We've agreed to supply a steering servo for 1/28 scale radio-controlled cars, fitted in new cars and sold as a spare, 200,000 a year. It goes down our own servo line, which loads parts along the output axis only, from above or below, and has no curing station. The lead can be dressed by hand. Rejects get opened on the bench and closed again, so nothing may have to be broken to get in.

The chassis has a 20.4 x 8.7 mm opening. The servo's ears rest on its rim, and two screws 24 mm apart come up and cut their thread in 1.6 mm pilot holes in the ears. Keep within 31 mm over the ears, 16.5 mm below the rim and 12 mm above it. It must weigh under 5 g with its lead. The lead leaves low at one end, where the chassis is open; I need at least 60 mm of it, ending in a plug for three 0.64 mm square pins at 2.54 mm, supply in the middle. The car's horn has an 8 mm arm and fits a 20-tooth spline 3.9 mm across, with an M1.6 thread-forming screw. Owners push it on with a thumb, and that mustn't hurt anything inside.

The receiver gives 3.7 to 4.8 V and the usual 1 to 2 ms pulse at 50 Hz. At 4.8 V I want 0.059 N m at stall, 60 degrees in 0.14 s unloaded, and no more than 1.3 W. The link pulls a steady 2.5 N at the horn's tip, and the top of the output has to take 7 N sideways in a knock. Travel is at least 80 degrees each way, with a hard limit before 105. The cars run indoors in ordinary damp and dry room air, on carpet with its fluff, never in water.

# The design

The steady link load is 2.5 N x 8 mm = 20 mN m, about a third of the 59 mN m stall torque. The knock is 7 N sideways at the very top of the output. The opening sets the case: 20 x 8.5 mm leaves 0.2 mm at each end and 0.1 mm at each side. Everything else has to live inside that.

**Motor upright or lying down**

A 6 x 10 mm coreless motor fits the width. Lying lengthwise under the gears it would take 10 mm plus 1.8 mm of shaft, and the position sensor 6 mm more: 17.8 of the 18.6 mm between end walls 0.7 mm thick. That leaves 0.8 mm for both seats, and the first gear pair would have to turn a right angle. So I stand the motor at one end, parallel to the output. It hangs in a socket under a 1 mm deck, shaft up into the gear room. The sensor sits under the deck at the other end, and the board lies below it beside the motor's tail.

For feedback I weigh a magnet and Hall sensor against a potentiometer. The magnet has no track to wear, but the output still needs a lower bearing. A potentiometer with a 1 mm hardened shaft provides that bearing, carries one of the loose gears as well, and its legs solder straight into the board. Its 210 degree track covers the 190 degrees between the stops.

**Five meshes in a room 7 mm wide**

The motor gives 0.55 mN m at stall, about 0.53 after the bridge's losses. I assume 0.87 for each greased mesh, or 0.5 for five. The ratio must then be at least 59 / (0.53 x 0.5) = 223. Speed caps it at about 275. I take 9:32, 10:45, 13:33, 11:26 and 11:26, which is 227:1.

Four meshes would save a layer, but each would need 3.88:1. With a wheel of 3.3 mm pitch radius the last pinion would have a 0.85 mm pitch radius, ten teeth of module 0.17 and a root radius near 0.69 mm. Over the bore for a 1 mm pin that leaves a rim of 0.18 mm under the hardest-worked teeth. With five meshes the last two pinions are module 0.25 and keep 0.63 mm.

The last three meshes share one centre distance, 4.625 mm, so gears 2 and 4 run on one pin and gear 3 runs loose on the potentiometer's shaft, under the output gear. Gear 1 hangs its wheel above its pinion. That lets gear 2 lie next to the deck and leaves the height to the loaded wheels: faces grow from 0.8 mm at the motor to 3.7 mm at the output. Wheels that pass over each other keep 0.25 mm.

At stall the last mesh carries 59 / 3.25 = 18 N at the pitch circle. I estimate 42 MPa in the most loaded roots, and 14 MPa at the steady load; acetal yields at 65. The last three meshes use a 25 degree pressure angle for thick roots, and every root is one full round.

**Plastic that grows, teeth that don't**

At 200,000 a year the three case parts and all six gears are injection moulded. The gears are acetal: it runs well greased and takes up hardly any water. The case is PA6, because it fills walls of 0.6 mm, and the wheels leave no room for more. The price is growth of about 0.7% between dry and room air. On the two fine meshes that would open the centres by 0.02 to 0.03 mm, where the teeth are only module 0.15. I mould those centres 0.015 mm short, at 3.06 and 4.11 mm, so that they sit on either side of nominal as the case takes up moisture. All the axes start from one moulded block, the middle case.

None of this works at ordinary moulding tolerances. Bores need 0.01 mm, teeth and axes 0.015 mm, so these are precision tools. On the four double gears the gate marks sit in dimples 0.3 mm deep, on the output gear they sit on ribs sunk 0.55 mm, so none of them rubs. The gear pins are bought needle rollers, 0.8 x 7.8 and 1 x 11.8 mm, pressed 0.02 mm tight into the deck, with their tips in sockets of the top cover.

**What the horn does to the output**

The output runs in a 4.1 mm bore in the turret's roof, and below that on the potentiometer's shaft in its bush. The 7 N acts 3.3 mm above the middle of the bore, and the bush is 9 mm below it. The bush takes 7 x 3.3 / 9 = 2.6 N and the bore 9.6 N, which over 4.1 x 0.55 mm is about 4 MPa. Tooth force at stall, 59 / 3.25 / cos 25° = 20 N, comes on top of that and is shared between the two.

A thumb on the horn must not reach the potentiometer. Its shaft floats 0.25 mm each way. The output gear lands on gear 3, and gear 3 on a boss of the deck, after 0.08 mm in all.

The controller keeps the output within 90 degrees each way. A lug on the output gear meets two faces in the turret at 95. The lug bears over 0.91 x 0.95 mm at 2.9 mm mean radius, so stall torque gives 20 N and 23 MPa.

**Wires and board**

The board is two-layer FR-4, 10.8 x 6.8 x 0.8 mm, for a controller and an H-bridge. The model has only its outline and holes yet; parts that run on 3.7 to 4.8 V and read the 1 to 2 ms pulse have still to be laid out. It drops over two pegs that are not placed symmetrically, so it fits one way only. The motor's wires leave sideways through a groove in its end cap and turn up into the board. The three 0.7 mm wires of the lead pass through a gap of 0.5 mm between the middle case's tongue and the bottom cover's floor. That pinch keeps a pull off the solder joints.

**Closing it, and opening it again**

Beside the four large wheels there is no room for snap hooks, as they pass the long walls by less than 0.2 mm, and welding would stop anyone getting back in. Two M1 x 17 screws on one diagonal run from the base through the two lower parts and bite 3 mm into the top cover. Two pegs on the other diagonal line up the bearings.

Motor, potentiometer and pins are pressed into the middle case, and the pinion onto the motor's shaft. Gears 2, 1, 3 and 4 drop on, and the output gear is pressed onto the shaft's flat while a bladed anvil holds the shaft's slotted lower end. Then come the grease and the top cover. The board, with its lead already soldered on, goes in from below and is soldered to the potentiometer and motor from the open side. Then the lead is pressed into the tongue's notch, and the bottom cover and screws follow. On the bench, two screws free both covers, but the output gear has to be pulled off its shaft before any of the four loose gears comes out. Pressing it back on takes the anvil again, so the board, which covers the shaft's lower end, has to be unsoldered first.

**Against the brief**

- Chassis opening: met. Even grown by 0.7% the case is about 20.14 x 8.56 mm, in 20.4 x 8.7. The ears have 1.6 mm pilots 24 mm apart.
- Envelope: met. 27.6 mm of 31 over the ears, 10.8 mm of 12 above the rim and 14.9 of 16.5 below, counting screw heads that stand 0.3 mm out of the base.
- Mass: 4.3 g by design against 5; to be confirmed by weighing with the lead.
- Lead and plug: met, about 70 mm free against 60, supply on the middle contact.
- Horn: the spline and a 1.3 mm screw pilot match it. The push bypasses the potentiometer; how hard a push the parts stand is to be tested.
- Stall torque: 0.53 x 227 x 0.5 = 60 mN m against 59. That margin hangs on the mesh efficiency; to be tested, and the ratio raised if it falls short. On 3.7 V it falls to about 45.
- Speed: 21,000 rpm / 227 is 555 degrees a second, about 520 after drag, so 0.12 s at full speed. The run-up comes on top; to be tested.
- Power: 4.8² / 18 ohm = 1.28 W at stall for the motor, about 1.23 W with the bridge's losses in its path. The controller's own current comes on top and may be 14 mA at most, so the margin to 1.3 W is thin; to be tested.
- Steady 2.5 N: torque is met by calculation, 20 mN m against 45 even on 3.7 V. How warm 0.09 A and 0.15 W in the winding make the motor has to be worked out; wear and tooth fatigue are to be tested.
- 7 N sideways: the bore sees 4 MPa, or about 10 with the tooth force at stall in line, against roughly 40 at which damp nylon yields; together with stall it is to be tested.
- Travel: met, 90 degrees each way against 80, stops at 95 against 105.
- Line and rework: missed, unless you allow one thing more. All but the lead goes in along the output axis, but the motor's two short wires also have to be bent into the board by hand. That is more handwork than the lead, which is all you allow: may the people who dress the lead bend these two as well? If not, I have to work out motor contacts that meet the board as it drops on, which the model doesn't have. Two screws open the case and nothing is glued; how often the screw threads and the output gear's press fit stand it is to be tested.
- Fluff: stepped lips along the sides of the lower seam and at the motor's end of the upper one, plain butted faces elsewhere, no seals; to be tested.
- Damp and dry air: the shortened centres allow for the growth; the gears are to be run at both extremes.
- 200,000 a year: the processes suit it, provided the tools hold those tolerances.

Some weak spots remain. At the skin of the root notch I estimate 68 MPa at stall, slightly over yield, so repeated stalls will mark the teeth. That stays open: before release the last two meshes need faces more than 5% wider (68 / 65), and the envelope has the height for it. With the motor held, the output should have 2 to 3 degrees of free play, up to 0.4 mm at the horn's tip. A stalled motor would overheat at full duty, so the controller has to cut it to a third after two seconds. I won't release the servo until a long stall at 4.8 V has shown that the cut works, that the motor survives it and that the case then gets too hot neither for the nylon nor for a child's fingers. There is no brake, so when the pulses end the steering slowly yields. You set no limit for that or for the free play: does the car allow both?

design.py (build123d, millimetres) builds the pieces and their assembly, and ends with product, the parts list, where each made piece names the folder of its shop programs. Its other words: bodies: what moves as one, the first standing still; joins: how the copies of a body hold; joints: a tree, each at 0 in the pose drawn; stops: copies that meet at the end of a range; couples: gears, screws, belts and cables; cables: drawn only; order: each copy with the way it comes from, and how far; show: about six seconds of the product at work; part_of: the larger machine; yearly: how many are made in a year; spec: the ratings, loads, sizes and flows of such a product; drives: what moves each axis; tools: tool points with their payload.

FILE: design.py
"""Sub-micro steering servo, 4.3 g: coreless motor, five spur meshes (227:1), potentiometer and control board in a three-part case.

The case is drawn upright: x along its length from the middle, y across it, z from its base up the output axis."""

from math import acos, copysign, cos, hypot, pi, radians, sin, tan
from typing import NamedTuple

from build123d import *


# Case
CASE_L = 20
CASE_T = 8.5
CORNER_R = 0.5
EDGE_R = 0.4
LOWER_SEAM = 6.2
UPPER_SEAM = 14.6
SHOULDER = 19.5
SHOULDER_R = 2  # the rounded corner over the motor
WALL = 0.7
GEAR_WALL = 0.6  # the top cover's long walls and the turret's roof
DRAFT = 0.5
INNER_R = 0.25
FLOOR_R = 0.18  # where floors and ceilings meet the walls
PLAY = 0.1  # beside the lips, over the pins and behind the board
END_PLAY = 0.2  # behind the motor, under its pinion and over the potentiometer's bush
LEAD_IN = 0.15  # at the mouths of small holes
SEAT_LEAD_IN = 0.3
SEAT_FLARE = 10  # degrees, at the mouth of the potentiometer's seat
CHAMFER = 0.1  # on pins, lips and gear bores
EDGE_BREAK = 0.05  # at holes with thin walls
LIP_T = 0.4
LIP_H = 0.6
RIB_T = 0.5

# Top cover
TURRET_R = 4.3
TURRET_TOP = 22.4
HUMP_R = 3.2
HUMP_TOP = 22.2
HUMP_EDGE_R = 1
RING_D = 2.2
RING_H = 0.3
DIMPLE_D = 1.3
DIMPLE_H = 0.2
DOME_D = 2.6
DOME_H = 1
DOME_EDGE_R = 0.7
EAR_SPAN = 27.6
EAR_W = 8
EAR_T = 1.2
EAR_PITCH = 24
EAR_HOLE = 1.6  # pilot for the chassis screws

# Two case screws on one diagonal, two pegs on the other
SCREW_D = 1
SCREW_PITCH = 0.25  # M1 thread-forming
SCREW_L = 17  # three diameters in the top cover
SCREW_HEAD_D = 1.8
SCREW_HEAD_H = 0.9
SCREW_RECESS = (1.1, 0.25, 0.4)  # cross: span, width, depth
SCREW_INSET = 1.05
SCREW_CLEAR = 1.15
SCREW_PILOT = 0.8
PILOT_DEPTH = 3.5
NOTCH_H = 0.6
NOTCH_WALL = 0.6
POST_R = 0.95
PEG_D = 1
PEG_H = 1.8  # the pegs enter before the pins do
PEG_PLAY = 0.02  # the pegs keep the cover's bearings in line with the deck's
PEG_HOLE_DEPTH = 3.3
CORNER_CORE = 7  # depth of the cores under the pegs
CORNERS = [(sx, sy) for sx in (-1, 1) for sy in (-1, 1)]
SCREW_CORNERS = [(1, 1), (-1, -1)]
PEG_CORNERS = [(1, -1), (-1, 1)]


class Form(NamedTuple):
    angle: float  # pressure angle
    addendum: float  # of the pinion, in modules; the wheel's is 1
    dedenda: tuple  # of pinion and wheel, in modules
    backlash: float


class Mesh(NamedTuple):
    module: float
    pinion: int
    wheel: int
    shifts: tuple  # of pinion and wheel, in modules
    face: float  # width of the wheel
    form: Form

    @property
    def centres(self):
        return self.module * ((self.pinion + self.wheel) / 2 + sum(self.shifts))

    @property
    def ratio(self):
        return self.wheel / self.pinion

    @property
    def pinion_tip_r(self):
        return self.module * (self.pinion / 2 + self.form.addendum + self.shifts[0])

    @property
    def gate_r(self):
        return 0.3 * self.module * self.wheel


# Gear train; the last three meshes share two axes. Precision moulds hold bores within 0.01, teeth and axes within 0.015.
# With one pair of teeth carrying, the most loaded roots bend with 14 MPa at the rated torque and 42 at stall; acetal yields at 65.
# Pushed apart by all their play and by the swelling of the nylon case, the meshes keep a contact ratio of 1.1 or more.
# With the motor held, the output has 2 to 3 degrees of free play.
FAST = Form(20, 0.9, (1.4, 1.25), 0.03)  # the short addendum keeps a land on the shifted teeth; the pinions' deep roots clear the wheels' tips in a dry case
LOADED = Form(25, 1, (1.15, 1.15), 0.02)  # thick, shallow roots, which leave the pinions a rim of 0.6
MESH_1 = Mesh(0.15, 9, 32, (0.45, -0.45), 0.8, FAST)  # motor to gear 1
MESH_2 = Mesh(0.15, 10, 45, (0.5, -0.5), 0.9, FAST)  # gear 1 to gear 2
MESH_3 = Mesh(0.2, 13, 33, (0.275, -0.15), 1.2, LOADED)  # gear 2 to gear 3
MESH_4 = Mesh(0.25, 11, 26, (0.2, -0.2), 1.8, LOADED)  # gear 3 to gear 4
MESH_5 = Mesh(0.25, 11, 26, (0.2, -0.2), 3.7, LOADED)  # gear 4 to the output
HUB_PLAY = 0.04  # at each end of a hub: a stack of two gears floats 0.12
WHEEL_GAP = 0.25  # between wheels that pass over each other; their float takes 0.16 of it at most
BORE_PLAY = 0.02  # of the gears on their shafts
SHAFT_PRESS = 0.02  # interference of pins and shafts in their plastic bores
SEAT_PRESS = 0.1  # interference of motor can, potentiometer and ribbon in their seats
GATE_DIMPLE_D, GATE_DIMPLE_H, GATES = 0.9, 0.3, 3  # the gates' pips stay below a wheel's face

# Axes, in a row along the middle of the case
OUTPUT_X = -5.7
SWELL_ROOM = 0.015  # the two fine meshes are moulded so much closer, as the nylon grows in room air
PIN_2_X = OUTPUT_X + MESH_5.centres
PIN_1_X = PIN_2_X + MESH_2.centres - SWELL_ROOM
MOTOR_X = PIN_1_X + MESH_1.centres - SWELL_ROOM

# Heights in the gear chamber; gear 1 stands on its pinion, so that gear 2 lies next to the deck and the loaded wheels get the height
UNDER_DECK = 10.9
DECK_T = 1
DECK_Z = UNDER_DECK + DECK_T
GEAR_1_Z = DECK_Z + HUB_PLAY
GEAR_2_Z = DECK_Z + WHEEL_GAP
GEAR_3_Z = GEAR_2_Z + MESH_2.face + WHEEL_GAP
GEAR_4_Z = GEAR_3_Z + MESH_3.face + WHEEL_GAP
OUTPUT_Z = GEAR_4_Z + MESH_4.face + WHEEL_GAP
GEAR_1_TOP = GEAR_3_Z + MESH_1.face
GEAR_4_TOP = OUTPUT_Z + MESH_5.face
HUMP_CEILING = GEAR_4_TOP + WHEEL_GAP
TURRET_CEILING = TURRET_TOP - GEAR_WALL
TURRET_ROOM_R = CASE_T / 2 - WALL
HUMP_ROOM_R = 2.2
WELL_WALL = 0.65  # the middle case's long walls beside gears 2 and 3
WELL_END = PIN_2_X + 2.1  # up to here the upper lip gives way to the wheels
PIN_BOSS_D = 2.4
PIN_THRUST_D = 2.1  # the faces that gears 2 and 4 run against
BUSH_BOSS_D = 3.4
BUSH_BOSS_FLAT = 0.5  # from the axis, where gear 2 passes

# Gear pins: plain needle rollers, pressed to the floors of their holes in the deck; their tips fit the top cover without play
PIN_1_D, PIN_1_L, PIN_1_Z = 0.8, 7.8, 11.1
PIN_2_D, PIN_2_L, PIN_2_Z = 1, 11.8, 10  # its tip bears on the cover with 13 MPa at stall
PIN_1_SEAT = 1.2  # length in the top cover

# Output gear
SPLINE_D = 3.9
SPLINE_ROOT_D = 3.6
SPLINE_TEETH = 20
SPLINE_TOP = 25.4
OUTPUT_BORE = 4.1
JOURNAL_PLAY = 0.04
JOURNAL_D = OUTPUT_BORE - JOURNAL_PLAY
JOURNAL_TOP = TURRET_TOP + 0.2
COLLAR_D = 4.6  # thrust face under the turret's ceiling
HORN_PILOT = 1.3  # for the M1.6 thread-forming screw of the horn
HORN_PILOT_DEPTH = 3.6
WEB_RECESS = (2.2, 4, 1)  # inner and outer diameter, depth
WEB_RIB_T = 0.8  # three sunk ribs across the recess take the gates
WEB_RIB_SUNK = 0.55  # the gates' pips clear gear 3's pinion, which runs right under them
KEY_RAMP = 0.5  # length of the slope that leads the shaft's flat onto the key
LUG_R = 3.4  # bears on its stops with 23 MPa at the stall torque
LUG_ANGLE = 40
STALL_TORQUE = 0.059  # N m at the output on 4.8 V
STROKE = 90  # each way, the most that the controller asks for
TRAVEL = 95  # each way, to the stops
HORN_R = 8  # of the car's horn

# Coreless motor of the 0610 size, with a servo winding
MOTOR_D, MOTOR_L = 6, 10
MOTOR_EDGE_R = 0.4
MOTOR_NOSE_D, MOTOR_NOSE_H = 2.2, 0.2
MOTOR_CAP_D, MOTOR_CAP_H = 4.8, 0.6
MOTOR_GROOVE = (1.6, 0.5, 1)  # the wires leave sideways by a groove in the cap: width, depth, its end from the axis
MOTOR_SHAFT_D, MOTOR_SHAFT_OUT, MOTOR_SHAFT_IN = 0.8, 1.8, 8
UNIT_PLAY = 0.02  # of the shafts in motor and potentiometer
MOTOR_GRIP = 4.3  # length of the socket that presses on the can
MOTOR_WIRE_D, MOTOR_WIRE_PITCH, MOTOR_WIRE_BEND_R = 0.35, 0.9, 1.5
VOLTS, MOTOR_OHMS = 4.8, 18
MOTOR_TAIL = UNDER_DECK - MOTOR_L
PINION_Z = UNDER_DECK + MOTOR_NOSE_H + END_PLAY
PINION_L = GEAR_1_TOP + LEAD_IN - PINION_Z
PINION_HUB_D = 2.2  # takes the whole press; it lies under gear 1's wheel, which keeps the pinion from walking off
PINION_HUB_L = GEAR_3_Z - WHEEL_GAP - PINION_Z
PINION_GRIP = UNDER_DECK + MOTOR_SHAFT_OUT - PINION_Z  # the shaft's end stops on the bore's floor, below the solid teeth
DECK_HOLE = 2.6

# Potentiometer, with legs that reach the board
POT_D, POT_H, POT_FLAT = 6, 2.6, 2.6  # the flat's distance from the axis
POT_BUSH_D = 1.8
POT_SHAFT_D, POT_SHAFT_FLAT = 1, 0.25  # the flat's distance from the axis
POT_FLOAT = 0.25  # the shaft slides so far each way in the wiper's carrier; the output stops after 0.08
POT_HEAD_D, POT_HEAD_H = 1.6, 0.6  # the shaft's rear end, by which it is centred and backed up
POT_SLOT = (0.3, 0.3)  # width, depth
POT_PILOT_L, POT_KEY_L = 1.8, 1.7  # the round and the keyed length in the output gear
POT_SHAFT_IN = POT_PILOT_L + KEY_RAMP + POT_KEY_L
POT_LEG_D, POT_LEG_OFFSET, POT_LEG_TAIL = 0.4, 1.4, 0.6
POT_TAG = (0.3, 0.8, 1.2)
BAY_W = POT_D + 0.2

# Control board
BOARD_L, BOARD_W, BOARD_T = 10.8, 6.8, 0.8
BOARD_X = -2.4
BOARD_R = 0.3
BOARD_Z = LOWER_SEAM - LIP_H - BOARD_T
BOARD_LEDGE = 0.5  # rim over the ribs
BOARD_RIB_PITCH = 7
BOARD_PEG_D, BOARD_PEG_H = 0.9, 1.9  # they find the board's notches before the potentiometer's legs reach their holes
BOARD_NOTCH_R = (BOARD_PEG_D + PLAY) / 2
BOARD_PEGS = [(-BOARD_L / 2, 2.95), (4.7, -2.95)]  # in two corners, and unlike, so the board fits one way only
PAD_PITCH = 1.3
PAD_HOLE = 0.6
PAD_INSET = 1.05
LEAD_PADS = [(PAD_INSET - BOARD_L / 2, k * PAD_PITCH) for k in (1, 0, -1)]  # pulse, supply, ground
POT_PADS = [(OUTPUT_X + POT_LEG_OFFSET - BOARD_X, k * PAD_PITCH) for k in (-1, 0, 1)]  # ground, wiper, supply
MOTOR_PAD_Y = 0.2
MOTOR_PADS = [(BOARD_L / 2 - PAD_INSET, MOTOR_PAD_Y - k * PAD_PITCH) for k in (0, 1)]

# Lead: a ribbon of three wires, 32 AWG
WIRE_D = 0.7
LEAD_NOTCH_W = 3 * WIRE_D - SEAT_PRESS  # the tongue's tip grips the ribbon while the cover goes on
LEAD_SLOT_W = 3 * WIRE_D + 2 * RIB_T
LEAD_GAP = 0.5  # the tongue pinches the ribbon, which takes the pull off its solder joints
LEAD_Z = WALL + LEAD_GAP / 2
LEAD_BEND_R = 2.4
LEAD_RUN = [  # x, y, z over the floor, and how far the ribbon leans to its left
    (-16.5, 0.2, 4.1, 0), (-24, 1, 3.4, -5), (-31, -3.2, 1.9, -45), (-33.9, -12.8, 1, -65), (-33.8, -20.5, 1.8, -55),
    (-31, -24.6, 3.5, -30), (-24, -26.2, 6.5, -15), (-19.5, -27.1, 8.2, -5), (-15.6, -27.8, 9.3, 15), (-12.4, -29.8, 9.4, 40)]

# Plug: JR servo pattern, three sockets at 2.54 mm for 0.64 mm square pins
PLUG_L = 14.5
PLUG_GRIP = (5, 7.9, 2.7)  # length, width, thickness of the square rear part
PLUG_NOSE = (7.7, 2.5)
PLUG_CHAMFER = 0.6
PLUG_PITCH = 2.54
PLUG_CAVITY = (13.7, 1.8, 1.6)
PLUG_ENTRY = 1
PLUG_WINDOW = (5, 1.6)
PLUG_LATCH = (3.4, 1)
CONTACT_BOX = (5.5, 1.7, 1.5)
CONTACT_PIN = 0.64
CONTACT_L = 12
CONTACT_T = 0.2
CRIMP_D, CRIMP_L = 1.2, 3.5
PLUG_AT = (-9.9, -32.3)
PLUG_HEADING, PLUG_DIP, PLUG_ROLL = -61, 20, 47

ON_BASE = (Align.CENTER, Align.CENTER, Align.MIN)
FROM_LEFT = (Align.MIN, Align.CENTER, Align.CENTER)


def level(z):
    return Plane.XY.offset(z)


def edges_at(builder, z):
    return builder.edges().filter_by_position(Axis.Z, z - 0.005, z + 0.005).filter_by(lambda edge: edge.bounding_box().size.Z < 0.005)


def at_corners(corners, inset=SCREW_INSET):
    return [(sx * (CASE_L / 2 - inset), sy * (CASE_T / 2 - inset)) for sx, sy in corners]


def case_outline():
    with BuildSketch() as outline:
        RectangleRounded(CASE_L, CASE_T, CORNER_R)
    return outline.sketch


def corner_posts(corners, grown=0):
    side = 2 * (SCREW_INSET + POST_R + grown)
    with BuildSketch() as posts:
        with Locations(*at_corners(corners, 0)):
            RectangleRounded(side, side, POST_R + grown)
    return posts.sketch


def room_outline(corners, inset=0, long_wall=WALL, radius=INNER_R):
    """The inside of a cover, with a post in each of these corners."""
    with BuildSketch() as room:
        Rectangle(CASE_L - 2 * (WALL + inset), CASE_T - 2 * (long_wall + inset))
        add(corner_posts(corners, inset), mode=Mode.SUBTRACT)
        at_wall = [v for v in room.vertices() if abs(abs(v.X) - CASE_L / 2 + WALL + inset) < 1e-6 or abs(abs(v.Y) - CASE_T / 2 + long_wall + inset) < 1e-6]
        fillet(at_wall, radius)
    return room.sketch


def sector(radius, angle):
    """A sector about -x."""
    with BuildSketch() as pie:
        with BuildLine():
            rim = CenterArc((0, 0), radius, 180 - angle / 2, angle)
            Polyline(rim @ 1, (0, 0), rim @ 0)
        make_face()
    return pie.sketch


def flatted(diameter, flat):
    """A circle with a flat toward +x."""
    with BuildSketch() as section:
        Circle(diameter / 2)
        with Locations((flat, 0)):
            Rectangle(diameter, diameter, align=(Align.MIN, Align.CENTER), mode=Mode.SUBTRACT)
    return section.sketch


def polar(radius, angle):
    return radius * cos(angle), radius * sin(angle)


def involute_teeth(mesh, count, shift, addendum, dedendum, first):
    """Spur teeth with full round roots, which run into the flanks without a corner; the middle of one tooth lies at the angle first."""
    module, form = mesh.module, mesh.form
    pressure = radians(form.angle)
    pitch_r = module * count / 2
    base_r = pitch_r * cos(pressure)
    tip_r = pitch_r + module * (addendum + shift)
    root_r = pitch_r - module * (dedendum - shift)
    half_at_base = (pi / 2 + 2 * shift * tan(pressure) - form.backlash / module / 2) / count + tan(pressure) - pressure
    round_r = module / 2
    for _ in range(10):  # the round that touches the root circle and both flanks
        slope = acos(min(1, base_r / (root_r + round_r)))
        round_r = base_r * (pi / count - half_at_base + tan(slope) - slope)
    start_r = hypot(base_r, max(0, base_r * tan(slope) - round_r))
    radii = [start_r + (tip_r - start_r) * (k / 4) ** 1.5 for k in range(5)]
    flank = [(r, half_at_base - tan(acos(base_r / r)) + acos(base_r / r)) for r in radii]
    step = 2 * pi / count
    with BuildSketch() as teeth:
        with BuildLine():
            for k in range(count):
                middle = radians(first) + k * step
                rising = [polar(r, middle - half) for r, half in flank]
                falling = [polar(r, middle + half) for r, half in reversed(flank)]
                Spline(*rising)
                ThreePointArc(rising[-1], polar(tip_r, middle), falling[0])
                Spline(*falling)
                ThreePointArc(falling[-1], polar(root_r, middle + step / 2), polar(start_r, middle + step - flank[0][1]))
        make_face()
    return teeth.sketch


def pinion_teeth(mesh, toward):
    """A tooth points at the wheel that it drives."""
    return involute_teeth(mesh, mesh.pinion, mesh.shifts[0], mesh.form.addendum, mesh.form.dedenda[0], toward)


def wheel_teeth(mesh, toward):
    """A gap points at the pinion that drives it."""
    return involute_teeth(mesh, mesh.wheel, mesh.shifts[1], 1, mesh.form.dedenda[1], toward + 180 / mesh.wheel)


def serrations(crest_d, root_d, count):
    """A spline: each round crest runs into the next trough without an edge."""
    quarter, middle = pi / count / 2, (crest_d + root_d) / 4
    with BuildSketch() as section:
        with BuildLine():
            for k in range(2 * count):
                radius, angle = (root_d if k % 2 else crest_d) / 2, 2 * k * quarter
                ThreePointArc(polar(middle, angle - quarter), polar(radius, angle), polar(middle, angle + quarter))
        make_face()
    return section.sketch


def bore(diameter, mouth, floor, lead_in=LEAD_IN):
    """A round hole on the z axis from its chamfered mouth to its floor."""
    way = 1 if floor > mouth else -1
    with BuildPart() as hole:
        with BuildSketch(Plane.XZ):
            with BuildLine():
                Polyline((0, mouth), (diameter / 2 + lead_in, mouth), (diameter / 2, mouth + way * lead_in), (diameter / 2, floor), (0, floor), close=True)
            make_face()
        revolve(axis=Axis.Z)
    return hole.part


def make_bottom_cover():
    with BuildPart() as cover:
        extrude(level(LOWER_SEAM) * case_outline(), amount=-LOWER_SEAM, taper=DRAFT)
        fillet(cover.edges().group_by(Axis.Z)[0], EDGE_R)
        extrude(level(LOWER_SEAM) * room_outline(SCREW_CORNERS), amount=WALL - LOWER_SEAM, taper=DRAFT, mode=Mode.SUBTRACT)
        fillet(edges_at(cover, WALL), FLOOR_R)
        # the floor steps up over the notches of the screw heads
        with BuildSketch(level(WALL)):
            RectangleRounded(CASE_L - WALL, CASE_T - WALL, INNER_R)
            add(corner_posts(SCREW_CORNERS, NOTCH_WALL), mode=Mode.INTERSECT)
        extrude(amount=NOTCH_H)
        extrude(corner_posts(SCREW_CORNERS), amount=NOTCH_H, mode=Mode.SUBTRACT)
        with Locations(*at_corners(SCREW_CORNERS)):
            add(bore(SCREW_CLEAR, LOWER_SEAM, 0, EDGE_BREAK), mode=Mode.SUBTRACT)
        # ribs behind the board
        inner, outer = BOARD_W / 2 - BOARD_LEDGE, CASE_T / 2 - WALL / 2
        with BuildSketch(level(BOARD_Z - PLAY)):
            with Locations((BOARD_X, 0)), GridLocations(BOARD_RIB_PITCH, inner + outer, 2, 2):
                Rectangle(RIB_T, outer - inner)
        extrude(amount=WALL - BOARD_Z + PLAY, taper=-DRAFT)
        # slot for the lead, open to the rim
        with BuildSketch(level(WALL)):
            with Locations((-CASE_L / 2, 0)):
                Rectangle(3 * WALL, LEAD_SLOT_W)
        extrude(amount=LOWER_SEAM, taper=-DRAFT, mode=Mode.SUBTRACT)
    return cover.part


def motor_socket():
    radius, mouth = (MOTOR_D - SEAT_PRESS) / 2, LOWER_SEAM - LIP_H
    with BuildPart() as socket:
        with BuildSketch(Plane.XZ) as section:
            with BuildLine():
                Polyline((0, mouth), (BAY_W / 2, mouth), (radius, UNDER_DECK - MOTOR_GRIP), (radius, UNDER_DECK), (0, UNDER_DECK), close=True)
            make_face()
            fillet(section.vertices().group_by(Axis.Y)[-1].sort_by(Axis.X)[-1], MOTOR_EDGE_R - SEAT_PRESS / 2)
        revolve(axis=Axis.Z)
    return socket.part


def gear_well():
    """The room over the deck: inside the lip at the motor's end, out to the walls round gears 2 and 3."""
    with BuildSketch() as well:
        add(room_outline(CORNERS, 0, WELL_WALL))
        with Locations((WELL_END, 0)):
            Rectangle(CASE_L, CASE_T, align=(Align.MIN, Align.CENTER), mode=Mode.SUBTRACT)
        add(room_outline(CORNERS, PLAY + LIP_T))
        fillet(well.vertices().filter_by_position(Axis.X, WELL_END - PLAY, WELL_END + PLAY), INNER_R)
    return well.sketch


def make_middle_case():
    lip_z = LOWER_SEAM - LIP_H
    with BuildPart() as case:
        extrude(level(LOWER_SEAM) * case_outline(), amount=UPPER_SEAM - LOWER_SEAM, taper=DRAFT)
        # lower lips, from post to post: they locate the bottom cover, and the board is soldered while it lies on them
        with BuildSketch(level(LOWER_SEAM)):
            RectangleRounded(CASE_L - 2 * (SCREW_INSET + POST_R + PLAY), CASE_T - 2 * (WALL + PLAY), INNER_R)
        extrude(amount=-LIP_H)
        chamfer(case.edges().group_by(Axis.Z)[0], CHAMFER)
        # tongue that shuts the slot, with a notch for the lead in its tip
        with BuildSketch(level(LOWER_SEAM)):
            with Locations((-CASE_L / 2, 0)):
                Rectangle(WALL + LIP_T, LEAD_SLOT_W - PLAY, align=(Align.MIN, Align.CENTER))
        extrude(amount=WALL + EDGE_BREAK - LOWER_SEAM, taper=DRAFT)
        with Locations((-CASE_L / 2, 0, WALL)):
            Box(4 * WALL, LEAD_NOTCH_W, LEAD_GAP, align=ON_BASE, mode=Mode.SUBTRACT)
        chamfer(case.edges().group_by(Axis.Z)[0].filter_by(Axis.X), CHAMFER)
        # upper lip and gear well
        extrude(level(UPPER_SEAM) * room_outline(CORNERS, PLAY, GEAR_WALL, INNER_R - PLAY), amount=LIP_H)
        chamfer(case.edges().group_by(Axis.Z)[-1], CHAMFER)
        with BuildSketch(level(UPPER_SEAM)):
            add(gear_well())
            with Locations((WELL_END + INNER_R, 0)):
                Rectangle(CASE_L, CASE_T, align=(Align.MAX, Align.CENTER))
        extrude(amount=LIP_H, mode=Mode.SUBTRACT)
        extrude(level(UPPER_SEAM) * gear_well(), amount=DECK_Z - UPPER_SEAM, mode=Mode.SUBTRACT)
        fillet(edges_at(case, DECK_Z), FLOOR_R)
        # bay under the deck, up to the wall of the motor's socket
        with BuildSketch(level(lip_z)) as bay:
            with Locations(((OUTPUT_X + MOTOR_X) / 2, 0)):
                SlotCenterToCenter(MOTOR_X - OUTPUT_X, BAY_W)
            with Locations((MOTOR_X, 0)):
                Circle(MOTOR_D / 2 + WALL, mode=Mode.SUBTRACT)
            fillet(bay.vertices().group_by(Axis.X)[-1], 2 * INNER_R)
        extrude(amount=UNDER_DECK - lip_z, taper=DRAFT, mode=Mode.SUBTRACT)
        fillet(edges_at(case, UNDER_DECK), FLOOR_R)
        # pegs that pilot the board
        with BuildSketch(level(lip_z)):
            with Locations(*[(BOARD_X + x, y) for x, y in BOARD_PEGS]):
                Circle(BOARD_PEG_D / 2)
        extrude(amount=UNDER_DECK - lip_z)
        with BuildPart() as pegs:
            with Locations(*[(BOARD_X + x, y, lip_z - BOARD_PEG_H) for x, y in BOARD_PEGS]):
                Cylinder(BOARD_PEG_D / 2, BOARD_PEG_H, align=ON_BASE)
            chamfer(pegs.edges().group_by(Axis.Z)[0], LEAD_IN)
        # bosses under and on the deck
        with Locations((OUTPUT_X, 0, UNDER_DECK - POT_H)):
            Cylinder(POT_D / 2 + LIP_T, POT_H, align=ON_BASE)
        with BuildSketch(level(UNDER_DECK)):
            with Locations(((OUTPUT_X + PIN_2_X) / 2, 0)):
                SlotCenterToCenter(PIN_2_X - OUTPUT_X, PIN_BOSS_D)
        extrude(amount=PIN_2_Z - WALL - UNDER_DECK)
        with Locations((PIN_2_X, 0, DECK_Z)):
            Cylinder(PIN_THRUST_D / 2, WHEEL_GAP - HUB_PLAY, align=ON_BASE)
        # thrust face under gear 3: a push on the output reaches it through that gear's hub while the potentiometer's shaft still floats
        extrude(Pos(OUTPUT_X, 0, DECK_Z) * flatted(BUSH_BOSS_D, BUSH_BOSS_FLAT), amount=GEAR_3_Z - HUB_PLAY - DECK_Z)
        # seat of the potentiometer, keyed by its flat
        mouth = Pos(OUTPUT_X, 0, UNDER_DECK - POT_H)
        extrude(mouth * flatted(POT_D - SEAT_PRESS, POT_FLAT), amount=POT_H, mode=Mode.SUBTRACT)
        extrude(mouth * flatted(POT_D + SEAT_PRESS, POT_FLAT + SEAT_PRESS), amount=2 * SEAT_LEAD_IN, taper=SEAT_FLARE, mode=Mode.SUBTRACT)
        with Locations((OUTPUT_X, 0)):
            add(bore(POT_BUSH_D, UNDER_DECK, GEAR_3_Z, SEAT_LEAD_IN), mode=Mode.SUBTRACT)
        with Locations((MOTOR_X, 0)):
            add(motor_socket(), mode=Mode.SUBTRACT)
            add(bore(DECK_HOLE, UNDER_DECK, DECK_Z), mode=Mode.SUBTRACT)
        with Locations((PIN_1_X, 0)):
            add(bore(PIN_1_D - SHAFT_PRESS, DECK_Z, PIN_1_Z, EDGE_BREAK), mode=Mode.SUBTRACT)
        with Locations((PIN_2_X, 0)):
            add(bore(PIN_2_D - SHAFT_PRESS, GEAR_2_Z - HUB_PLAY, PIN_2_Z, CHAMFER), mode=Mode.SUBTRACT)
        # screw holes, and pegs whose corners are cored out from below
        with Locations(*at_corners(SCREW_CORNERS)):
            add(bore(SCREW_CLEAR, LOWER_SEAM, UPPER_SEAM, EDGE_BREAK), mode=Mode.SUBTRACT)
        with Locations(*at_corners(PEG_CORNERS)):
            add(bore(PEG_D, LOWER_SEAM, LOWER_SEAM + CORNER_CORE, EDGE_BREAK), mode=Mode.SUBTRACT)
        with BuildSketch(level(UPPER_SEAM)):
            with Locations(*at_corners(PEG_CORNERS)):
                Circle(PEG_D / 2)
        extrude(amount=PEG_H)
        chamfer(case.edges().group_by(Axis.Z)[-1], LEAD_IN)
    return case.part


def top_cover_room():
    """The gear chamber: the room under the shoulder, and those in the turret and the hump."""
    ceiling = SHOULDER - WALL
    with BuildPart() as room:
        extrude(level(UPPER_SEAM) * room_outline(CORNERS, 0, GEAR_WALL), amount=ceiling - UPPER_SEAM)
        draft(room.faces().sort_by(Axis.Z)[1:-1], level(UPPER_SEAM), DRAFT)
        fillet(edges_at(room, ceiling), FLOOR_R)
        with BuildSketch(Plane.XZ) as side:
            with Locations((CASE_L / 2 - WALL, 0)):
                Rectangle(CASE_L, ceiling, align=(Align.MAX, Align.MIN))
            fillet(side.vertices().group_by(Axis.Y)[-1].sort_by(Axis.X)[-1], SHOULDER_R - WALL)
        extrude(amount=CASE_T, both=True, mode=Mode.INTERSECT)
        with BuildSketch(level(ceiling - FLOOR_R)):
            with Locations((OUTPUT_X, 0)):
                Circle(TURRET_ROOM_R)
            with Locations((PIN_2_X, 0)):
                Circle(HUMP_ROOM_R)
        extrude(amount=HUMP_CEILING - ceiling + FLOOR_R)
        # track of the stop lug; its two end faces are the stops
        with BuildSketch(level(HUMP_CEILING)):
            with Locations((OUTPUT_X, 0)):
                Circle(COLLAR_D / 2 + LEAD_IN)
                add(sector(TURRET_ROOM_R, 2 * TRAVEL + LUG_ANGLE))
        extrude(amount=TURRET_CEILING - HUMP_CEILING)
    return room.part


def make_top_cover():
    ceiling = SHOULDER - WALL
    with BuildPart() as cover:
        with BuildSketch(Plane.XZ) as side:
            with Locations((CASE_L / 2, UPPER_SEAM)):
                Rectangle(CASE_L + WALL, SHOULDER - UPPER_SEAM, align=(Align.MAX, Align.MIN))
            fillet(side.vertices().group_by(Axis.Y)[-1].sort_by(Axis.X)[-1], SHOULDER_R)
        extrude(amount=CASE_T, both=True)
        # turret over the output, hump over pin 2, dome over pin 1
        for x, radius, top, edge in ((OUTPUT_X, TURRET_R, TURRET_TOP, EDGE_R), (PIN_2_X, HUMP_R, HUMP_TOP, HUMP_EDGE_R), (PIN_1_X, DOME_D / 2, SHOULDER + DOME_H, DOME_EDGE_R)):
            with BuildPart() as hump:
                with BuildSketch(level(SHOULDER)):
                    with Locations((x, 0)):
                        Circle(radius)
                extrude(amount=top - SHOULDER, taper=DRAFT)
                fillet(hump.edges().group_by(Axis.Z)[-1], edge)
        extrude(level(UPPER_SEAM) * case_outline(), amount=TURRET_TOP, taper=DRAFT, mode=Mode.INTERSECT)
        with Locations((PIN_2_X, 0, HUMP_TOP)):
            Cylinder(RING_D / 2, RING_H, align=ON_BASE)
        with Locations((PIN_2_X, 0, HUMP_TOP + RING_H)):
            Hole(DIMPLE_D / 2, DIMPLE_H)
        # ears
        with BuildSketch(level(UPPER_SEAM)):
            SlotOverall(EAR_SPAN, EAR_W)
            with GridLocations(EAR_PITCH, 0, 2, 1):
                Circle(EAR_HOLE / 2, mode=Mode.SUBTRACT)
        extrude(amount=EAR_T)
        add(top_cover_room(), mode=Mode.SUBTRACT)
        # boss of pin 1; its far half runs on down and keeps gear 1 in place
        boss_z = PIN_1_Z + PIN_1_L - PIN_1_SEAT
        with Locations((PIN_1_X, 0, boss_z)):
            Cylinder(PIN_BOSS_D / 2, ceiling - boss_z, align=ON_BASE)
        with BuildSketch(level(boss_z)):
            with Locations((PIN_1_X, 0)):
                Circle(PIN_BOSS_D / 2)
                Circle(PIN_1_D / 2 + LEAD_IN, mode=Mode.SUBTRACT)
                Rectangle(2 * PIN_BOSS_D, 2 * PIN_BOSS_D, align=(Align.MAX, Align.CENTER), mode=Mode.SUBTRACT)
        extrude(amount=GEAR_1_TOP + HUB_PLAY - boss_z, taper=DRAFT)
        with Locations((PIN_1_X, 0)):
            add(bore(PIN_1_D, boss_z, PIN_1_Z + PIN_1_L + PLAY, CHAMFER), mode=Mode.SUBTRACT)
        # boss of pin 2, which gear 4 runs against
        with Locations((PIN_2_X, 0, GEAR_4_TOP + HUB_PLAY)):
            Cylinder(PIN_THRUST_D / 2, WHEEL_GAP - HUB_PLAY, align=ON_BASE)
        with Locations((PIN_2_X, 0)):
            add(bore(PIN_2_D, GEAR_4_TOP + HUB_PLAY, PIN_2_Z + PIN_2_L + PLAY, EDGE_BREAK), mode=Mode.SUBTRACT)
        with Locations((OUTPUT_X, 0)):
            add(bore(OUTPUT_BORE, TURRET_CEILING, TURRET_TOP, EDGE_BREAK), mode=Mode.SUBTRACT)
        with Locations(*at_corners(SCREW_CORNERS)):
            add(bore(SCREW_PILOT, UPPER_SEAM, UPPER_SEAM + PILOT_DEPTH), mode=Mode.SUBTRACT)
        with Locations(*at_corners(PEG_CORNERS)):
            add(bore(PEG_D + PEG_PLAY, UPPER_SEAM, UPPER_SEAM + PEG_HOLE_DEPTH, EDGE_BREAK), mode=Mode.SUBTRACT)
    return cover.part


def pinion(mesh, toward, foot, top):
    """Pinion teeth from foot to top, chamfered at the end that slides into mesh."""
    end_r = mesh.pinion_tip_r - LEAD_IN
    with BuildPart() as teeth:
        extrude(level(foot) * pinion_teeth(mesh, toward), amount=top - foot)
        Cone(end_r + top, end_r, top, align=ON_BASE, mode=Mode.INTERSECT)
    return teeth.part


def gate_dimples(mesh):
    with BuildPart() as dimples:
        with PolarLocations(mesh.gate_r, GATES):
            Cylinder(GATE_DIMPLE_D / 2, GATE_DIMPLE_H, align=ON_BASE)
    return dimples.part


def compound_gear(driven, driving, height, shaft, wheel_toward, pinion_toward):
    """A wheel with the next mesh's pinion on it, standing on the wheel's gated face."""
    with BuildPart() as gear:
        extrude(wheel_teeth(driven, wheel_toward), amount=driven.face)
        add(pinion(driving, pinion_toward, driven.face, height))
        add(bore(shaft + BORE_PLAY, 0, height, CHAMFER), mode=Mode.SUBTRACT)
        add(gate_dimples(driven), mode=Mode.SUBTRACT)
    return gear.part


def make_gear_1():
    return compound_gear(MESH_1, MESH_2, GEAR_1_TOP - GEAR_1_Z, PIN_1_D, 0, 180)


def make_gear_2():
    return compound_gear(MESH_2, MESH_3, GEAR_4_Z - HUB_PLAY - GEAR_2_Z, PIN_2_D, 0, 180)


def make_gear_3():
    return compound_gear(MESH_3, MESH_4, OUTPUT_Z - HUB_PLAY - GEAR_3_Z, POT_SHAFT_D, 0, 0)


def make_gear_4():
    return compound_gear(MESH_4, MESH_5, GEAR_4_TOP - GEAR_4_Z, PIN_2_D, 180, 180)


def make_motor_pinion():
    with BuildPart() as gear:
        Cylinder(PINION_HUB_D / 2, PINION_HUB_L, align=ON_BASE)
        add(pinion(MESH_1, 180, PINION_HUB_L, PINION_L))
        add(bore(MOTOR_SHAFT_D - SHAFT_PRESS, 0, PINION_GRIP, CHAMFER), mode=Mode.SUBTRACT)
    return gear.part


def keyed_bore():
    """The output gear's blind bore: its round part bears the bending, a ramp leads on to the key, and the shaft's tip stops on its floor."""
    diameter, flat = POT_SHAFT_D - SHAFT_PRESS, POT_SHAFT_FLAT - SHAFT_PRESS / 2
    with BuildPart() as hole:
        add(bore(diameter, 0, POT_SHAFT_IN, CHAMFER))
        with BuildSketch(Plane.XZ):
            with BuildLine():
                Polyline((POT_SHAFT_D / 2, POT_PILOT_L), (POT_SHAFT_D / 2, POT_SHAFT_IN), (flat, POT_SHAFT_IN), (flat, POT_PILOT_L + KEY_RAMP), close=True)
            make_face()
        extrude(amount=diameter, both=True, mode=Mode.SUBTRACT)
    return hole.part


def make_output_gear():
    top, journal, collar = SPLINE_TOP - OUTPUT_Z, JOURNAL_TOP - OUTPUT_Z, TURRET_CEILING - HUB_PLAY - OUTPUT_Z
    recess_in, recess_out, recess_depth = WEB_RECESS
    with BuildPart() as gear:
        extrude(level(journal) * serrations(SPLINE_D, SPLINE_ROOT_D, SPLINE_TEETH), amount=top - journal)
        with Locations((0, 0, journal)):  # lead-in for the horn
            Cone(SPLINE_D / 2 - SEAT_LEAD_IN + top - journal, SPLINE_D / 2 - SEAT_LEAD_IN, top - journal, align=ON_BASE, mode=Mode.INTERSECT)
        Cylinder(JOURNAL_D / 2, journal, align=ON_BASE)
        chamfer(edges_at(gear, journal).sort_by(SortBy.LENGTH)[-1], EDGE_BREAK)
        Cylinder(COLLAR_D / 2, collar, align=ON_BASE)
        extrude(wheel_teeth(MESH_5, 0), amount=MESH_5.face)
        extrude(level(MESH_5.face) * sector(LUG_R, LUG_ANGLE), amount=collar - PLAY - MESH_5.face)
        with BuildSketch():
            Circle(recess_out / 2)
            Circle(recess_in / 2, mode=Mode.SUBTRACT)
        extrude(amount=recess_depth, mode=Mode.SUBTRACT)
        fillet(edges_at(gear, recess_depth), FLOOR_R)
        with Locations((0, 0, WEB_RIB_SUNK)), PolarLocations(0, GATES):
            Box(recess_out / 2 + FLOOR_R, WEB_RIB_T, recess_depth, align=(Align.MIN, Align.CENTER, Align.MIN))
        add(keyed_bore(), mode=Mode.SUBTRACT)
        add(bore(HORN_PILOT, top, top - HORN_PILOT_DEPTH), mode=Mode.SUBTRACT)
    return gear.part


def gear_pin(diameter, length):
    with BuildPart() as pin:
        Cylinder(diameter / 2, length, align=ON_BASE)
        chamfer(pin.edges().filter_by(GeomType.CIRCLE), CHAMFER)
    return pin.part


def make_short_pin():
    return gear_pin(PIN_1_D, PIN_1_L)


def make_long_pin():
    return gear_pin(PIN_2_D, PIN_2_L)


def board_outline():
    with BuildSketch() as outline:
        RectangleRounded(BOARD_L, BOARD_W, BOARD_R)
        for x, y in BOARD_PEGS:  # each notch runs out at its corner
            with Locations((x + copysign(BOARD_W / 2, x), y + copysign(BOARD_W / 2, y))):
                RectangleRounded(BOARD_W + 2 * BOARD_NOTCH_R, BOARD_W + 2 * BOARD_NOTCH_R, BOARD_NOTCH_R, mode=Mode.SUBTRACT)
    return outline.sketch


def make_control_board():
    with BuildPart() as board:
        with BuildSketch():
            add(board_outline())
            with Locations(*LEAD_PADS, *POT_PADS, *MOTOR_PADS):
                Circle(PAD_HOLE / 2, mode=Mode.SUBTRACT)
        extrude(amount=BOARD_T)
    return board.part


def make_motor_can():
    groove_w, groove_h, groove_end = MOTOR_GROOVE
    with BuildPart() as can:
        with Locations((0, 0, MOTOR_CAP_H - MOTOR_L)):
            Cylinder(MOTOR_D / 2, MOTOR_L - MOTOR_CAP_H, align=ON_BASE)
        fillet(can.edges().group_by(Axis.Z)[-1], MOTOR_EDGE_R)
        with Locations((0, 0, -MOTOR_L)):
            Cylinder(MOTOR_CAP_D / 2, MOTOR_CAP_H, align=ON_BASE)
        with Locations((-groove_end, 0, -MOTOR_L)):
            Box(MOTOR_D / 2, groove_w, groove_h, align=(Align.MAX, Align.CENTER, Align.MIN), mode=Mode.SUBTRACT)
        Cylinder(MOTOR_NOSE_D / 2, MOTOR_NOSE_H, align=ON_BASE)
        with Locations((0, 0, MOTOR_NOSE_H)):
            Hole((MOTOR_SHAFT_D + UNIT_PLAY) / 2, MOTOR_NOSE_H + MOTOR_SHAFT_IN + HUB_PLAY)
    return can.part


def make_motor_shaft():
    with BuildPart() as shaft:
        with Locations((0, 0, -MOTOR_SHAFT_IN)):
            Cylinder(MOTOR_SHAFT_D / 2, MOTOR_SHAFT_IN + MOTOR_SHAFT_OUT, align=ON_BASE)
        chamfer(shaft.edges().group_by(Axis.Z)[-1], CHAMFER)
    return shaft.part


def make_potentiometer_body():
    bush_h, leg_end = GEAR_3_Z - HUB_PLAY - END_PLAY - UNDER_DECK, BOARD_Z - POT_LEG_TAIL - UNDER_DECK
    legs = [(POT_LEG_OFFSET, y) for _, y in POT_PADS]
    with BuildPart() as body:
        extrude(flatted(POT_D, POT_FLAT), amount=-POT_H)
        chamfer(body.edges().group_by(Axis.Z)[-1], SEAT_LEAD_IN)
        Cylinder(POT_BUSH_D / 2, bush_h, align=ON_BASE)
        Hole((POT_SHAFT_D + UNIT_PLAY) / 2)
        with BuildSketch(level(-POT_H)):
            with Locations(*legs):
                Rectangle(*POT_TAG[:2])
        extrude(amount=-POT_TAG[2])
        with BuildSketch(level(-POT_H)):
            with Locations(*legs):
                Circle(POT_LEG_D / 2)
        extrude(amount=leg_end + POT_H)
        chamfer(body.edges().group_by(Axis.Z)[0], CHAMFER)
    return body.part


def make_potentiometer_shaft():
    head, tip = -POT_H - POT_FLOAT, OUTPUT_Z + POT_SHAFT_IN - UNDER_DECK
    with BuildPart() as shaft:
        extrude(level(head) * flatted(POT_SHAFT_D, POT_SHAFT_FLAT), amount=tip - head)
        chamfer(shaft.edges().group_by(Axis.Z)[-1], LEAD_IN)
        with Locations((0, 0, head)):
            Cylinder(POT_SHAFT_D / 2, tip - POT_KEY_L - KEY_RAMP - PLAY - head, align=ON_BASE)
        with Locations((0, 0, head - POT_HEAD_H)):
            Cylinder(POT_HEAD_D / 2, POT_HEAD_H, align=ON_BASE)
            Box(2 * POT_HEAD_D, *POT_SLOT, align=ON_BASE, mode=Mode.SUBTRACT)
    return shaft.part


def make_case_screw():
    span, width, depth = SCREW_RECESS
    with BuildPart() as screw:
        Cylinder(SCREW_HEAD_D / 2, SCREW_HEAD_H, align=ON_BASE)
        fillet(screw.edges().group_by(Axis.Z)[-1], SCREW_HEAD_H / 2)
        with BuildSketch(level(SCREW_HEAD_H)):
            Rectangle(span, width)
            Rectangle(width, span)
        extrude(amount=-depth, mode=Mode.SUBTRACT)
        with Locations((0, 0, -SCREW_L)):
            Cylinder(SCREW_D / 2, SCREW_L, align=ON_BASE)
        chamfer(screw.edges().group_by(Axis.Z)[0], LEAD_IN)
    return screw.part


def make_plug_housing():
    """Along x from the rear face; the latch windows are underneath."""
    grip_l, grip_w, grip_t = PLUG_GRIP
    with BuildPart() as plug:
        with BuildSketch(Plane.YZ) as nose:
            Rectangle(*PLUG_NOSE)
            chamfer(nose.vertices().group_by(Axis.Y)[-1], PLUG_CHAMFER)
        extrude(amount=PLUG_L)
        chamfer(plug.edges().group_by(Axis.X)[-1], LEAD_IN)
        Box(grip_l, grip_w, grip_t, align=FROM_LEFT)
        with GridLocations(0, PLUG_PITCH, 1, 3):
            Box(*PLUG_CAVITY, align=FROM_LEFT, mode=Mode.SUBTRACT)
            Box(PLUG_L, PLUG_ENTRY, PLUG_ENTRY, align=FROM_LEFT, mode=Mode.SUBTRACT)
        with BuildSketch(Plane.XY):
            with Locations((grip_l, 0)), GridLocations(0, PLUG_PITCH, 1, 3):
                Rectangle(*PLUG_WINDOW, align=(Align.MIN, Align.CENTER))
                Rectangle(*PLUG_LATCH, align=(Align.MIN, Align.CENTER), mode=Mode.SUBTRACT)
        extrude(amount=-grip_t, mode=Mode.SUBTRACT)
    return plug.part


def make_plug_contact():
    """Along x from the mouth of its crimp barrel."""
    box_l, box_w, box_t = CONTACT_BOX
    with BuildPart() as contact:
        with BuildSketch(Plane.YZ):
            Circle(CRIMP_D / 2)
            Circle(WIRE_D / 2, mode=Mode.SUBTRACT)
        extrude(amount=CRIMP_L)
        with Locations((CRIMP_L / 2, 0, (CONTACT_T - CRIMP_D) / 2)):
            Box(CONTACT_L - box_l, WIRE_D, CONTACT_T, align=FROM_LEFT)
        with BuildSketch(Plane.YZ.offset(CONTACT_L)):
            Rectangle(box_w, box_t)
            Rectangle(CONTACT_PIN, CONTACT_PIN, mode=Mode.SUBTRACT)
        extrude(amount=-box_l)
    return contact.part

LYING = Pos(0, 0, CASE_T / 2) * Rot(90, 0, 0)
UP, DOWN = [0, -1, 0], [0, 1, 0]  # toward the spline, toward the base
PLUG_Z = PLUG_L * sin(radians(PLUG_DIP)) + (PLUG_NOSE[0] * sin(radians(PLUG_ROLL)) + PLUG_NOSE[1] * cos(radians(PLUG_ROLL))) / 2 * cos(radians(PLUG_DIP))
PLUG = Pos(*PLUG_AT, PLUG_Z) * Rot(0, 0, PLUG_HEADING) * Rot(0, PLUG_DIP, 0) * Rot(PLUG_ROLL, 0, 0)
CONTACT_X = PLUG_CAVITY[0] - CONTACT_L

if __name__ == "__main__":
    screw, contact = make_case_screw(), make_plug_contact()
    assembly = Compound(children=[
        LYING * make_middle_case(),  # Middle case-1
        LYING * make_top_cover(),  # Top cover-1
        LYING * make_bottom_cover(),  # Bottom cover-1
        LYING * Pos(MOTOR_X, 0, UNDER_DECK) * make_motor_can(),  # Motor can-1
        LYING * Pos(MOTOR_X, 0, UNDER_DECK) * make_motor_shaft(),  # Motor shaft-1
        LYING * Pos(MOTOR_X, 0, PINION_Z) * make_motor_pinion(),  # Motor pinion-1
        LYING * Pos(PIN_1_X, 0, PIN_1_Z) * make_short_pin(),  # Short pin-1
        LYING * Pos(PIN_2_X, 0, PIN_2_Z) * make_long_pin(),  # Long pin-1
        LYING * Pos(PIN_1_X, 0, GEAR_1_TOP) * Rot(180, 0, 0) * make_gear_1(),  # Gear 1-1
        LYING * Pos(PIN_2_X, 0, GEAR_2_Z) * make_gear_2(),  # Gear 2-1
        LYING * Pos(OUTPUT_X, 0, GEAR_3_Z) * make_gear_3(),  # Gear 3-1
        LYING * Pos(PIN_2_X, 0, GEAR_4_Z) * make_gear_4(),  # Gear 4-1
        LYING * Pos(OUTPUT_X, 0, OUTPUT_Z) * make_output_gear(),  # Output gear-1
        LYING * Pos(OUTPUT_X, 0, UNDER_DECK) * make_potentiometer_body(),  # Potentiometer body-1
        LYING * Pos(OUTPUT_X, 0, UNDER_DECK) * make_potentiometer_shaft(),  # Potentiometer shaft-1
        LYING * Pos(BOARD_X, 0, BOARD_Z) * make_control_board(),  # Control board-1
        *[LYING * Pos(x, y, NOTCH_H) * Rot(180, 0, 0) * screw for x, y in at_corners(SCREW_CORNERS)],  # Case screw
        PLUG * make_plug_housing(),  # Plug housing-1
        *[PLUG * Pos(CONTACT_X, k * PLUG_PITCH, 0) * contact for k in (1, 0, -1)],  # Plug contact
    ])


def point(x, y, z, frame=LYING):
    return [round(v, 3) for v in (frame * Pos(x, y, z)).position]


def station(at, way, frame=LYING):
    """A cable's point and direction, both given in that frame."""
    return ["case", point(*at, frame), list(Vector(point(*way, frame)) - frame.position)]


def lead_wire(k):
    """One wire of the ribbon from its hole in the board to its contact: 1 pulse, 0 supply, -1 ground."""
    pad_x, pad_y = BOARD_X + LEAD_PADS[0][0], k * PAD_PITCH
    inside = [station((pad_x, pad_y, BOARD_Z), (0, 0, -1)), station((pad_x, pad_y, LEAD_Z + LEAD_BEND_R), (0, 0, -1)),
              station((pad_x - LEAD_BEND_R, k * WIRE_D, LEAD_Z), (-1, 0, 0)), station((-CASE_L / 2 - WALL, k * WIRE_D, LEAD_Z), (-1, 0, 0))]
    line = [Vector(point(-CASE_L / 2, 0, LEAD_Z)), *(Vector(p[:3]) for p in LEAD_RUN), PLUG.position]
    outside = []
    for before, here, after, (*_, lean) in zip(line, line[1:], line[2:], LEAD_RUN):
        way = ((here - before).normalized() + (after - here).normalized()).normalized()
        left = Vector(0, 0, 1).cross(way).normalized()
        across = way.cross(left) * cos(radians(lean)) + left * sin(radians(lean))
        outside.append(["case", list(here + across * k * WIRE_D), list(way)])
    return inside + outside + [station((x, k * PLUG_PITCH, 0), (1, 0, 0), PLUG) for x in (CONTACT_X, CONTACT_X + CRIMP_L)]


def motor_wire(side, pad):
    """Out of the groove in the motor's cap, and round one bend into its hole in the board."""
    _, groove_h, groove_end = MOTOR_GROOVE
    y, z, pad_x, pad_y = side * MOTOR_WIRE_PITCH / 2, MOTOR_TAIL + groove_h / 2, BOARD_X + pad[0], pad[1]
    return [station((MOTOR_X - groove_end, y, z), (-1, 0, 0)), station((pad_x + MOTOR_WIRE_BEND_R, y, z), (-1, 0, 0)),
            station((pad_x, (y + pad_y) / 2, z + MOTOR_WIRE_BEND_R), (0, 0, 1)), station((pad_x, pad_y, BOARD_Z), (0, 0, 1))]


def hinge(name, moves, x, z):
    return {"name": name, "type": "hinge", "on": "case", "moves": moves, "at": point(x, 0, z), "axis": UP}


def moulded(folder, material, finish):
    return {"folder": folder, "material": material, "finish": finish}


MOTOR = "coreless motor 6 x 10, shaft 0.8, 4.8 V, 21000 rpm, 18 ohm, 0.55 mN m at stall"
POTENTIOMETER = "servo potentiometer 6 mm, 5k linear, 210 deg, hardened D shaft 1 with 0.5 end float, board legs"
LEAD = "servo lead with JR plug, 3 x 32 AWG, 2.54 mm pitch, 1 A"

product = {
    "name": "Sub-micro steering servo, 4.3 g",
    "yearly": 200000,
    "part_of": "1/28 scale radio-controlled car",
    "pieces": {
        # the case is black nylon, which fills walls of 0.6; the gears are natural acetal, which takes up no water, and run greased
        "Middle case": moulded("middle_case", "PA6", "#161b1e plastic"),
        "Top cover": moulded("top_cover", "PA6", "#161b1e plastic"),
        "Bottom cover": moulded("bottom_cover", "PA6", "#161b1e plastic"),
        "Motor pinion": moulded("motor_pinion", "acetal (POM)", "white plastic"),
        "Gear 1": moulded("gear_1", "acetal (POM)", "white plastic"),
        "Gear 2": moulded("gear_2", "acetal (POM)", "white plastic"),
        "Gear 3": moulded("gear_3", "acetal (POM)", "white plastic"),
        "Gear 4": moulded("gear_4", "acetal (POM)", "white plastic"),
        "Output gear": moulded("output_gear", "acetal (POM)", "white plastic"),
        "Short pin": {"bought": "needle roller 0.8 x 7.8, hardened and ground", "material": "stainless steel 420", "finish": "stainless steel", "grams": 0.03},
        "Long pin": {"bought": "needle roller 1 x 11.8, hardened and ground", "material": "stainless steel 420", "finish": "stainless steel", "grams": 0.07},
        "Control board": {"folder": "control_board", "material": "FR4", "finish": "green plastic"},
        "Motor can": {"bought": MOTOR, "material": "steel, nickel plated", "finish": "nickel", "grams": 1.15},
        "Motor shaft": {"bought": MOTOR, "material": "stainless steel", "finish": "steel", "grams": 0.04},
        "Potentiometer body": {"bought": POTENTIOMETER, "material": "PBT-GF30", "finish": "black plastic", "grams": 0.22},
        "Potentiometer shaft": {"bought": POTENTIOMETER, "material": "stainless steel", "finish": "steel", "grams": 0.1},
        "Case screw": {"bought": "thread-forming screw M1 x 17, pan head 1.8, cross recess", "material": "steel, nickel plated", "finish": "nickel", "grams": 0.12,
                       "threads": [{"male": True, "d": SCREW_D, "pitch": -SCREW_PITCH, "from": [0, 0, 4 * SCREW_D - SCREW_L], "to": [0, 0, -SCREW_L]}]},
        "Plug housing": {"bought": LEAD, "material": "PA6", "finish": "#121716 plastic", "grams": 0.18},
        "Plug contact": {"bought": LEAD, "material": "brass, gold plated", "finish": "gold", "grams": 0.05},
    },
    "bodies": {
        "case": ["Middle case-1"],
        "output": ["Output gear-1", "Potentiometer shaft-1"],
        "gear 4": ["Gear 4-1"],
        "gear 3": ["Gear 3-1"],
        "gear 2": ["Gear 2-1"],
        "gear 1": ["Gear 1-1"],
        "rotor": ["Motor shaft-1", "Motor pinion-1"],
    },
    "joins": [
        ["Motor can-1", "Middle case-1", "press"],  # shut in between the deck and the bottom cover's floor
        ["Motor pinion-1", "Motor shaft-1", "press"],  # 2.5% tight; it slips at five times the stall torque
        ["Potentiometer body-1", "Middle case-1", "press"],  # keyed by its flat, backed up by its legs in the board
        ["Short pin-1", "Middle case-1", "press"],  # both pins under blind sockets of the top cover
        ["Long pin-1", "Middle case-1", "press"],
        ["Output gear-1", "Potentiometer shaft-1", "press"],  # on the flat, home on the shaft's tip; shut in between gear 3 and the turret's roof
        ["Control board-1", "Potentiometer body-1", "solder"],
    ],
    "joints": [
        # the range is that of the stops; the controller keeps within STROKE, so the motor never drives into them
        {**hinge("output", "output", OUTPUT_X, TURRET_TOP), "range": [-TRAVEL, TRAVEL]},
        hinge("gear 4", "gear 4", PIN_2_X, GEAR_4_Z),
        hinge("gear 3", "gear 3", OUTPUT_X, GEAR_3_Z),
        hinge("gear 2", "gear 2", PIN_2_X, GEAR_2_Z),
        hinge("gear 1", "gear 1", PIN_1_X, GEAR_1_Z),
        hinge("rotor", "rotor", MOTOR_X, UNDER_DECK),
    ],
    "stops": [{"joint": "output", "at": end, "between": ["Output gear-1", "Top cover-1"]} for end in (-TRAVEL, TRAVEL)],
    "couples": [
        {"follows": "gear 4", "drive": "output", "ratio": -MESH_5.ratio, "between": ["Gear 4-1", "Output gear-1"]},
        {"follows": "gear 3", "drive": "gear 4", "ratio": -MESH_4.ratio, "between": ["Gear 3-1", "Gear 4-1"]},
        {"follows": "gear 2", "drive": "gear 3", "ratio": -MESH_3.ratio, "between": ["Gear 2-1", "Gear 3-1"]},
        {"follows": "gear 1", "drive": "gear 2", "ratio": -MESH_2.ratio, "between": ["Gear 1-1", "Gear 2-1"]},
        {"follows": "rotor", "drive": "gear 1", "ratio": -MESH_1.ratio, "between": ["Motor pinion-1", "Gear 1-1"]},
    ],
    # At stall the bridge leaves the motor 0.53 mN m; x 227 x 0.5 (five greased meshes at 0.87) = 60 mN m. On 3.7 V it is 45 mN m.
    # 21000 rpm / 227, less the train's drag, = 520 deg/s: 0.12 s for 60 deg. The rated torque takes 0.09 A, 0.15 W in the winding.
    "drives": [{"joint": "output", "by": ["Motor can-1", "Motor shaft-1"], "rated": 0.02, "peak": STALL_TORQUE, "speed": 520}],
    "tools": [{"on": "Output gear-1", "at": point(OUTPUT_X + HORN_R, 0, SPLINE_TOP), "payload_kg": 0.25}],
    # One rail: 3.7 to 4.8 V from the receiver, 0.27 A at stall, on the plug's middle contact, back by the ground wire (J1.2, J1.3).
    # Pulse, 1 to 2 ms at 50 Hz: first wire of the ribbon, J1.1, through R1 to the timer input of the controller U1.
    # Motor: H-bridge Q1 to Q4 (0.78 A), two wires from J2. Potentiometer RV1: three legs in the board, wiper to U1's converter.
    # No brake and no stop button: the car's switch cuts the rail. When the pulses end the bridge shorts the motor, and the output yields slowly.
    # Stalled, the motor takes 1.2 W, so U1 has to cut the duty to a third after two seconds
    "cables": [
        *[{"d": WIRE_D, "finish": "black plastic", "through": lead_wire(k)} for k in (1, 0, -1)],
        *[{"d": MOTOR_WIRE_D, "finish": colour, "through": motor_wire(side, pad)} for side, pad, colour in zip((1, -1), MOTOR_PADS, ("red plastic", "blue plastic"))],
    ],
    "order": [
        {"put": ["Middle case-1"]},
        {"put": ["Motor can-1", "Motor shaft-1"], "from": DOWN, "travel": 16},  # the cap's groove toward the board, the wires standing straight out
        {"put": ["Motor pinion-1"], "from": UP, "travel": 6},
        {"put": ["Potentiometer body-1", "Potentiometer shaft-1"], "from": DOWN, "travel": 22},
        {"put": ["Short pin-1", "Long pin-1"], "from": UP, "travel": 14},
        {"put": ["Gear 2-1"], "from": UP, "travel": 12},
        {"put": ["Gear 1-1"], "from": UP, "travel": 12},
        {"put": ["Gear 3-1"], "from": UP, "travel": 12},
        {"put": ["Gear 4-1"], "from": UP, "travel": 12},
        # a bladed anvil in the slot of the shaft's head keeps the flat in line and takes the press; the teeth are greased after
        {"put": ["Output gear-1"], "from": UP, "travel": 8},
        {"put": ["Top cover-1"], "from": UP, "travel": 14},
        # the board comes with its lead; once it lies on its pegs, the three legs and the motor's two wires are soldered from the open side
        {"put": ["Control board-1"], "from": DOWN, "travel": 8},
        # the plug comes on the lead, which is pressed into the tongue's notch before the cover goes on
        {"put": ["Plug housing-1", "Plug contact-1", "Plug contact-2", "Plug contact-3"], "from": [0, 0, 1], "travel": 15},
        {"put": ["Bottom cover-1"], "from": DOWN, "travel": 10},
        {"put": ["Case screw-1", "Case screw-2"], "from": DOWN, "travel": 20},
    ],
    "show": [
        {"move": {"output": 45}, "seconds": 0.8},
        {"move": {"output": -45}, "seconds": 1.2},
        {"move": {"output": STROKE}, "seconds": 1.4},
        {"move": {"output": -STROKE}, "seconds": 1.8},
        {"move": {"output": 0}, "seconds": 1},
    ],
    "spec": {
        "grams": 4.3,
        "volts": VOLTS,
        "watts": 1.3,
        "loads": [{"joint": "output", "newton_metres": STALL_TORQUE}, {"on": "Output gear-1", "newtons": 7, "way": [1, 0, 0], "at": point(OUTPUT_X, 0, SPLINE_TOP)}],
    },
}
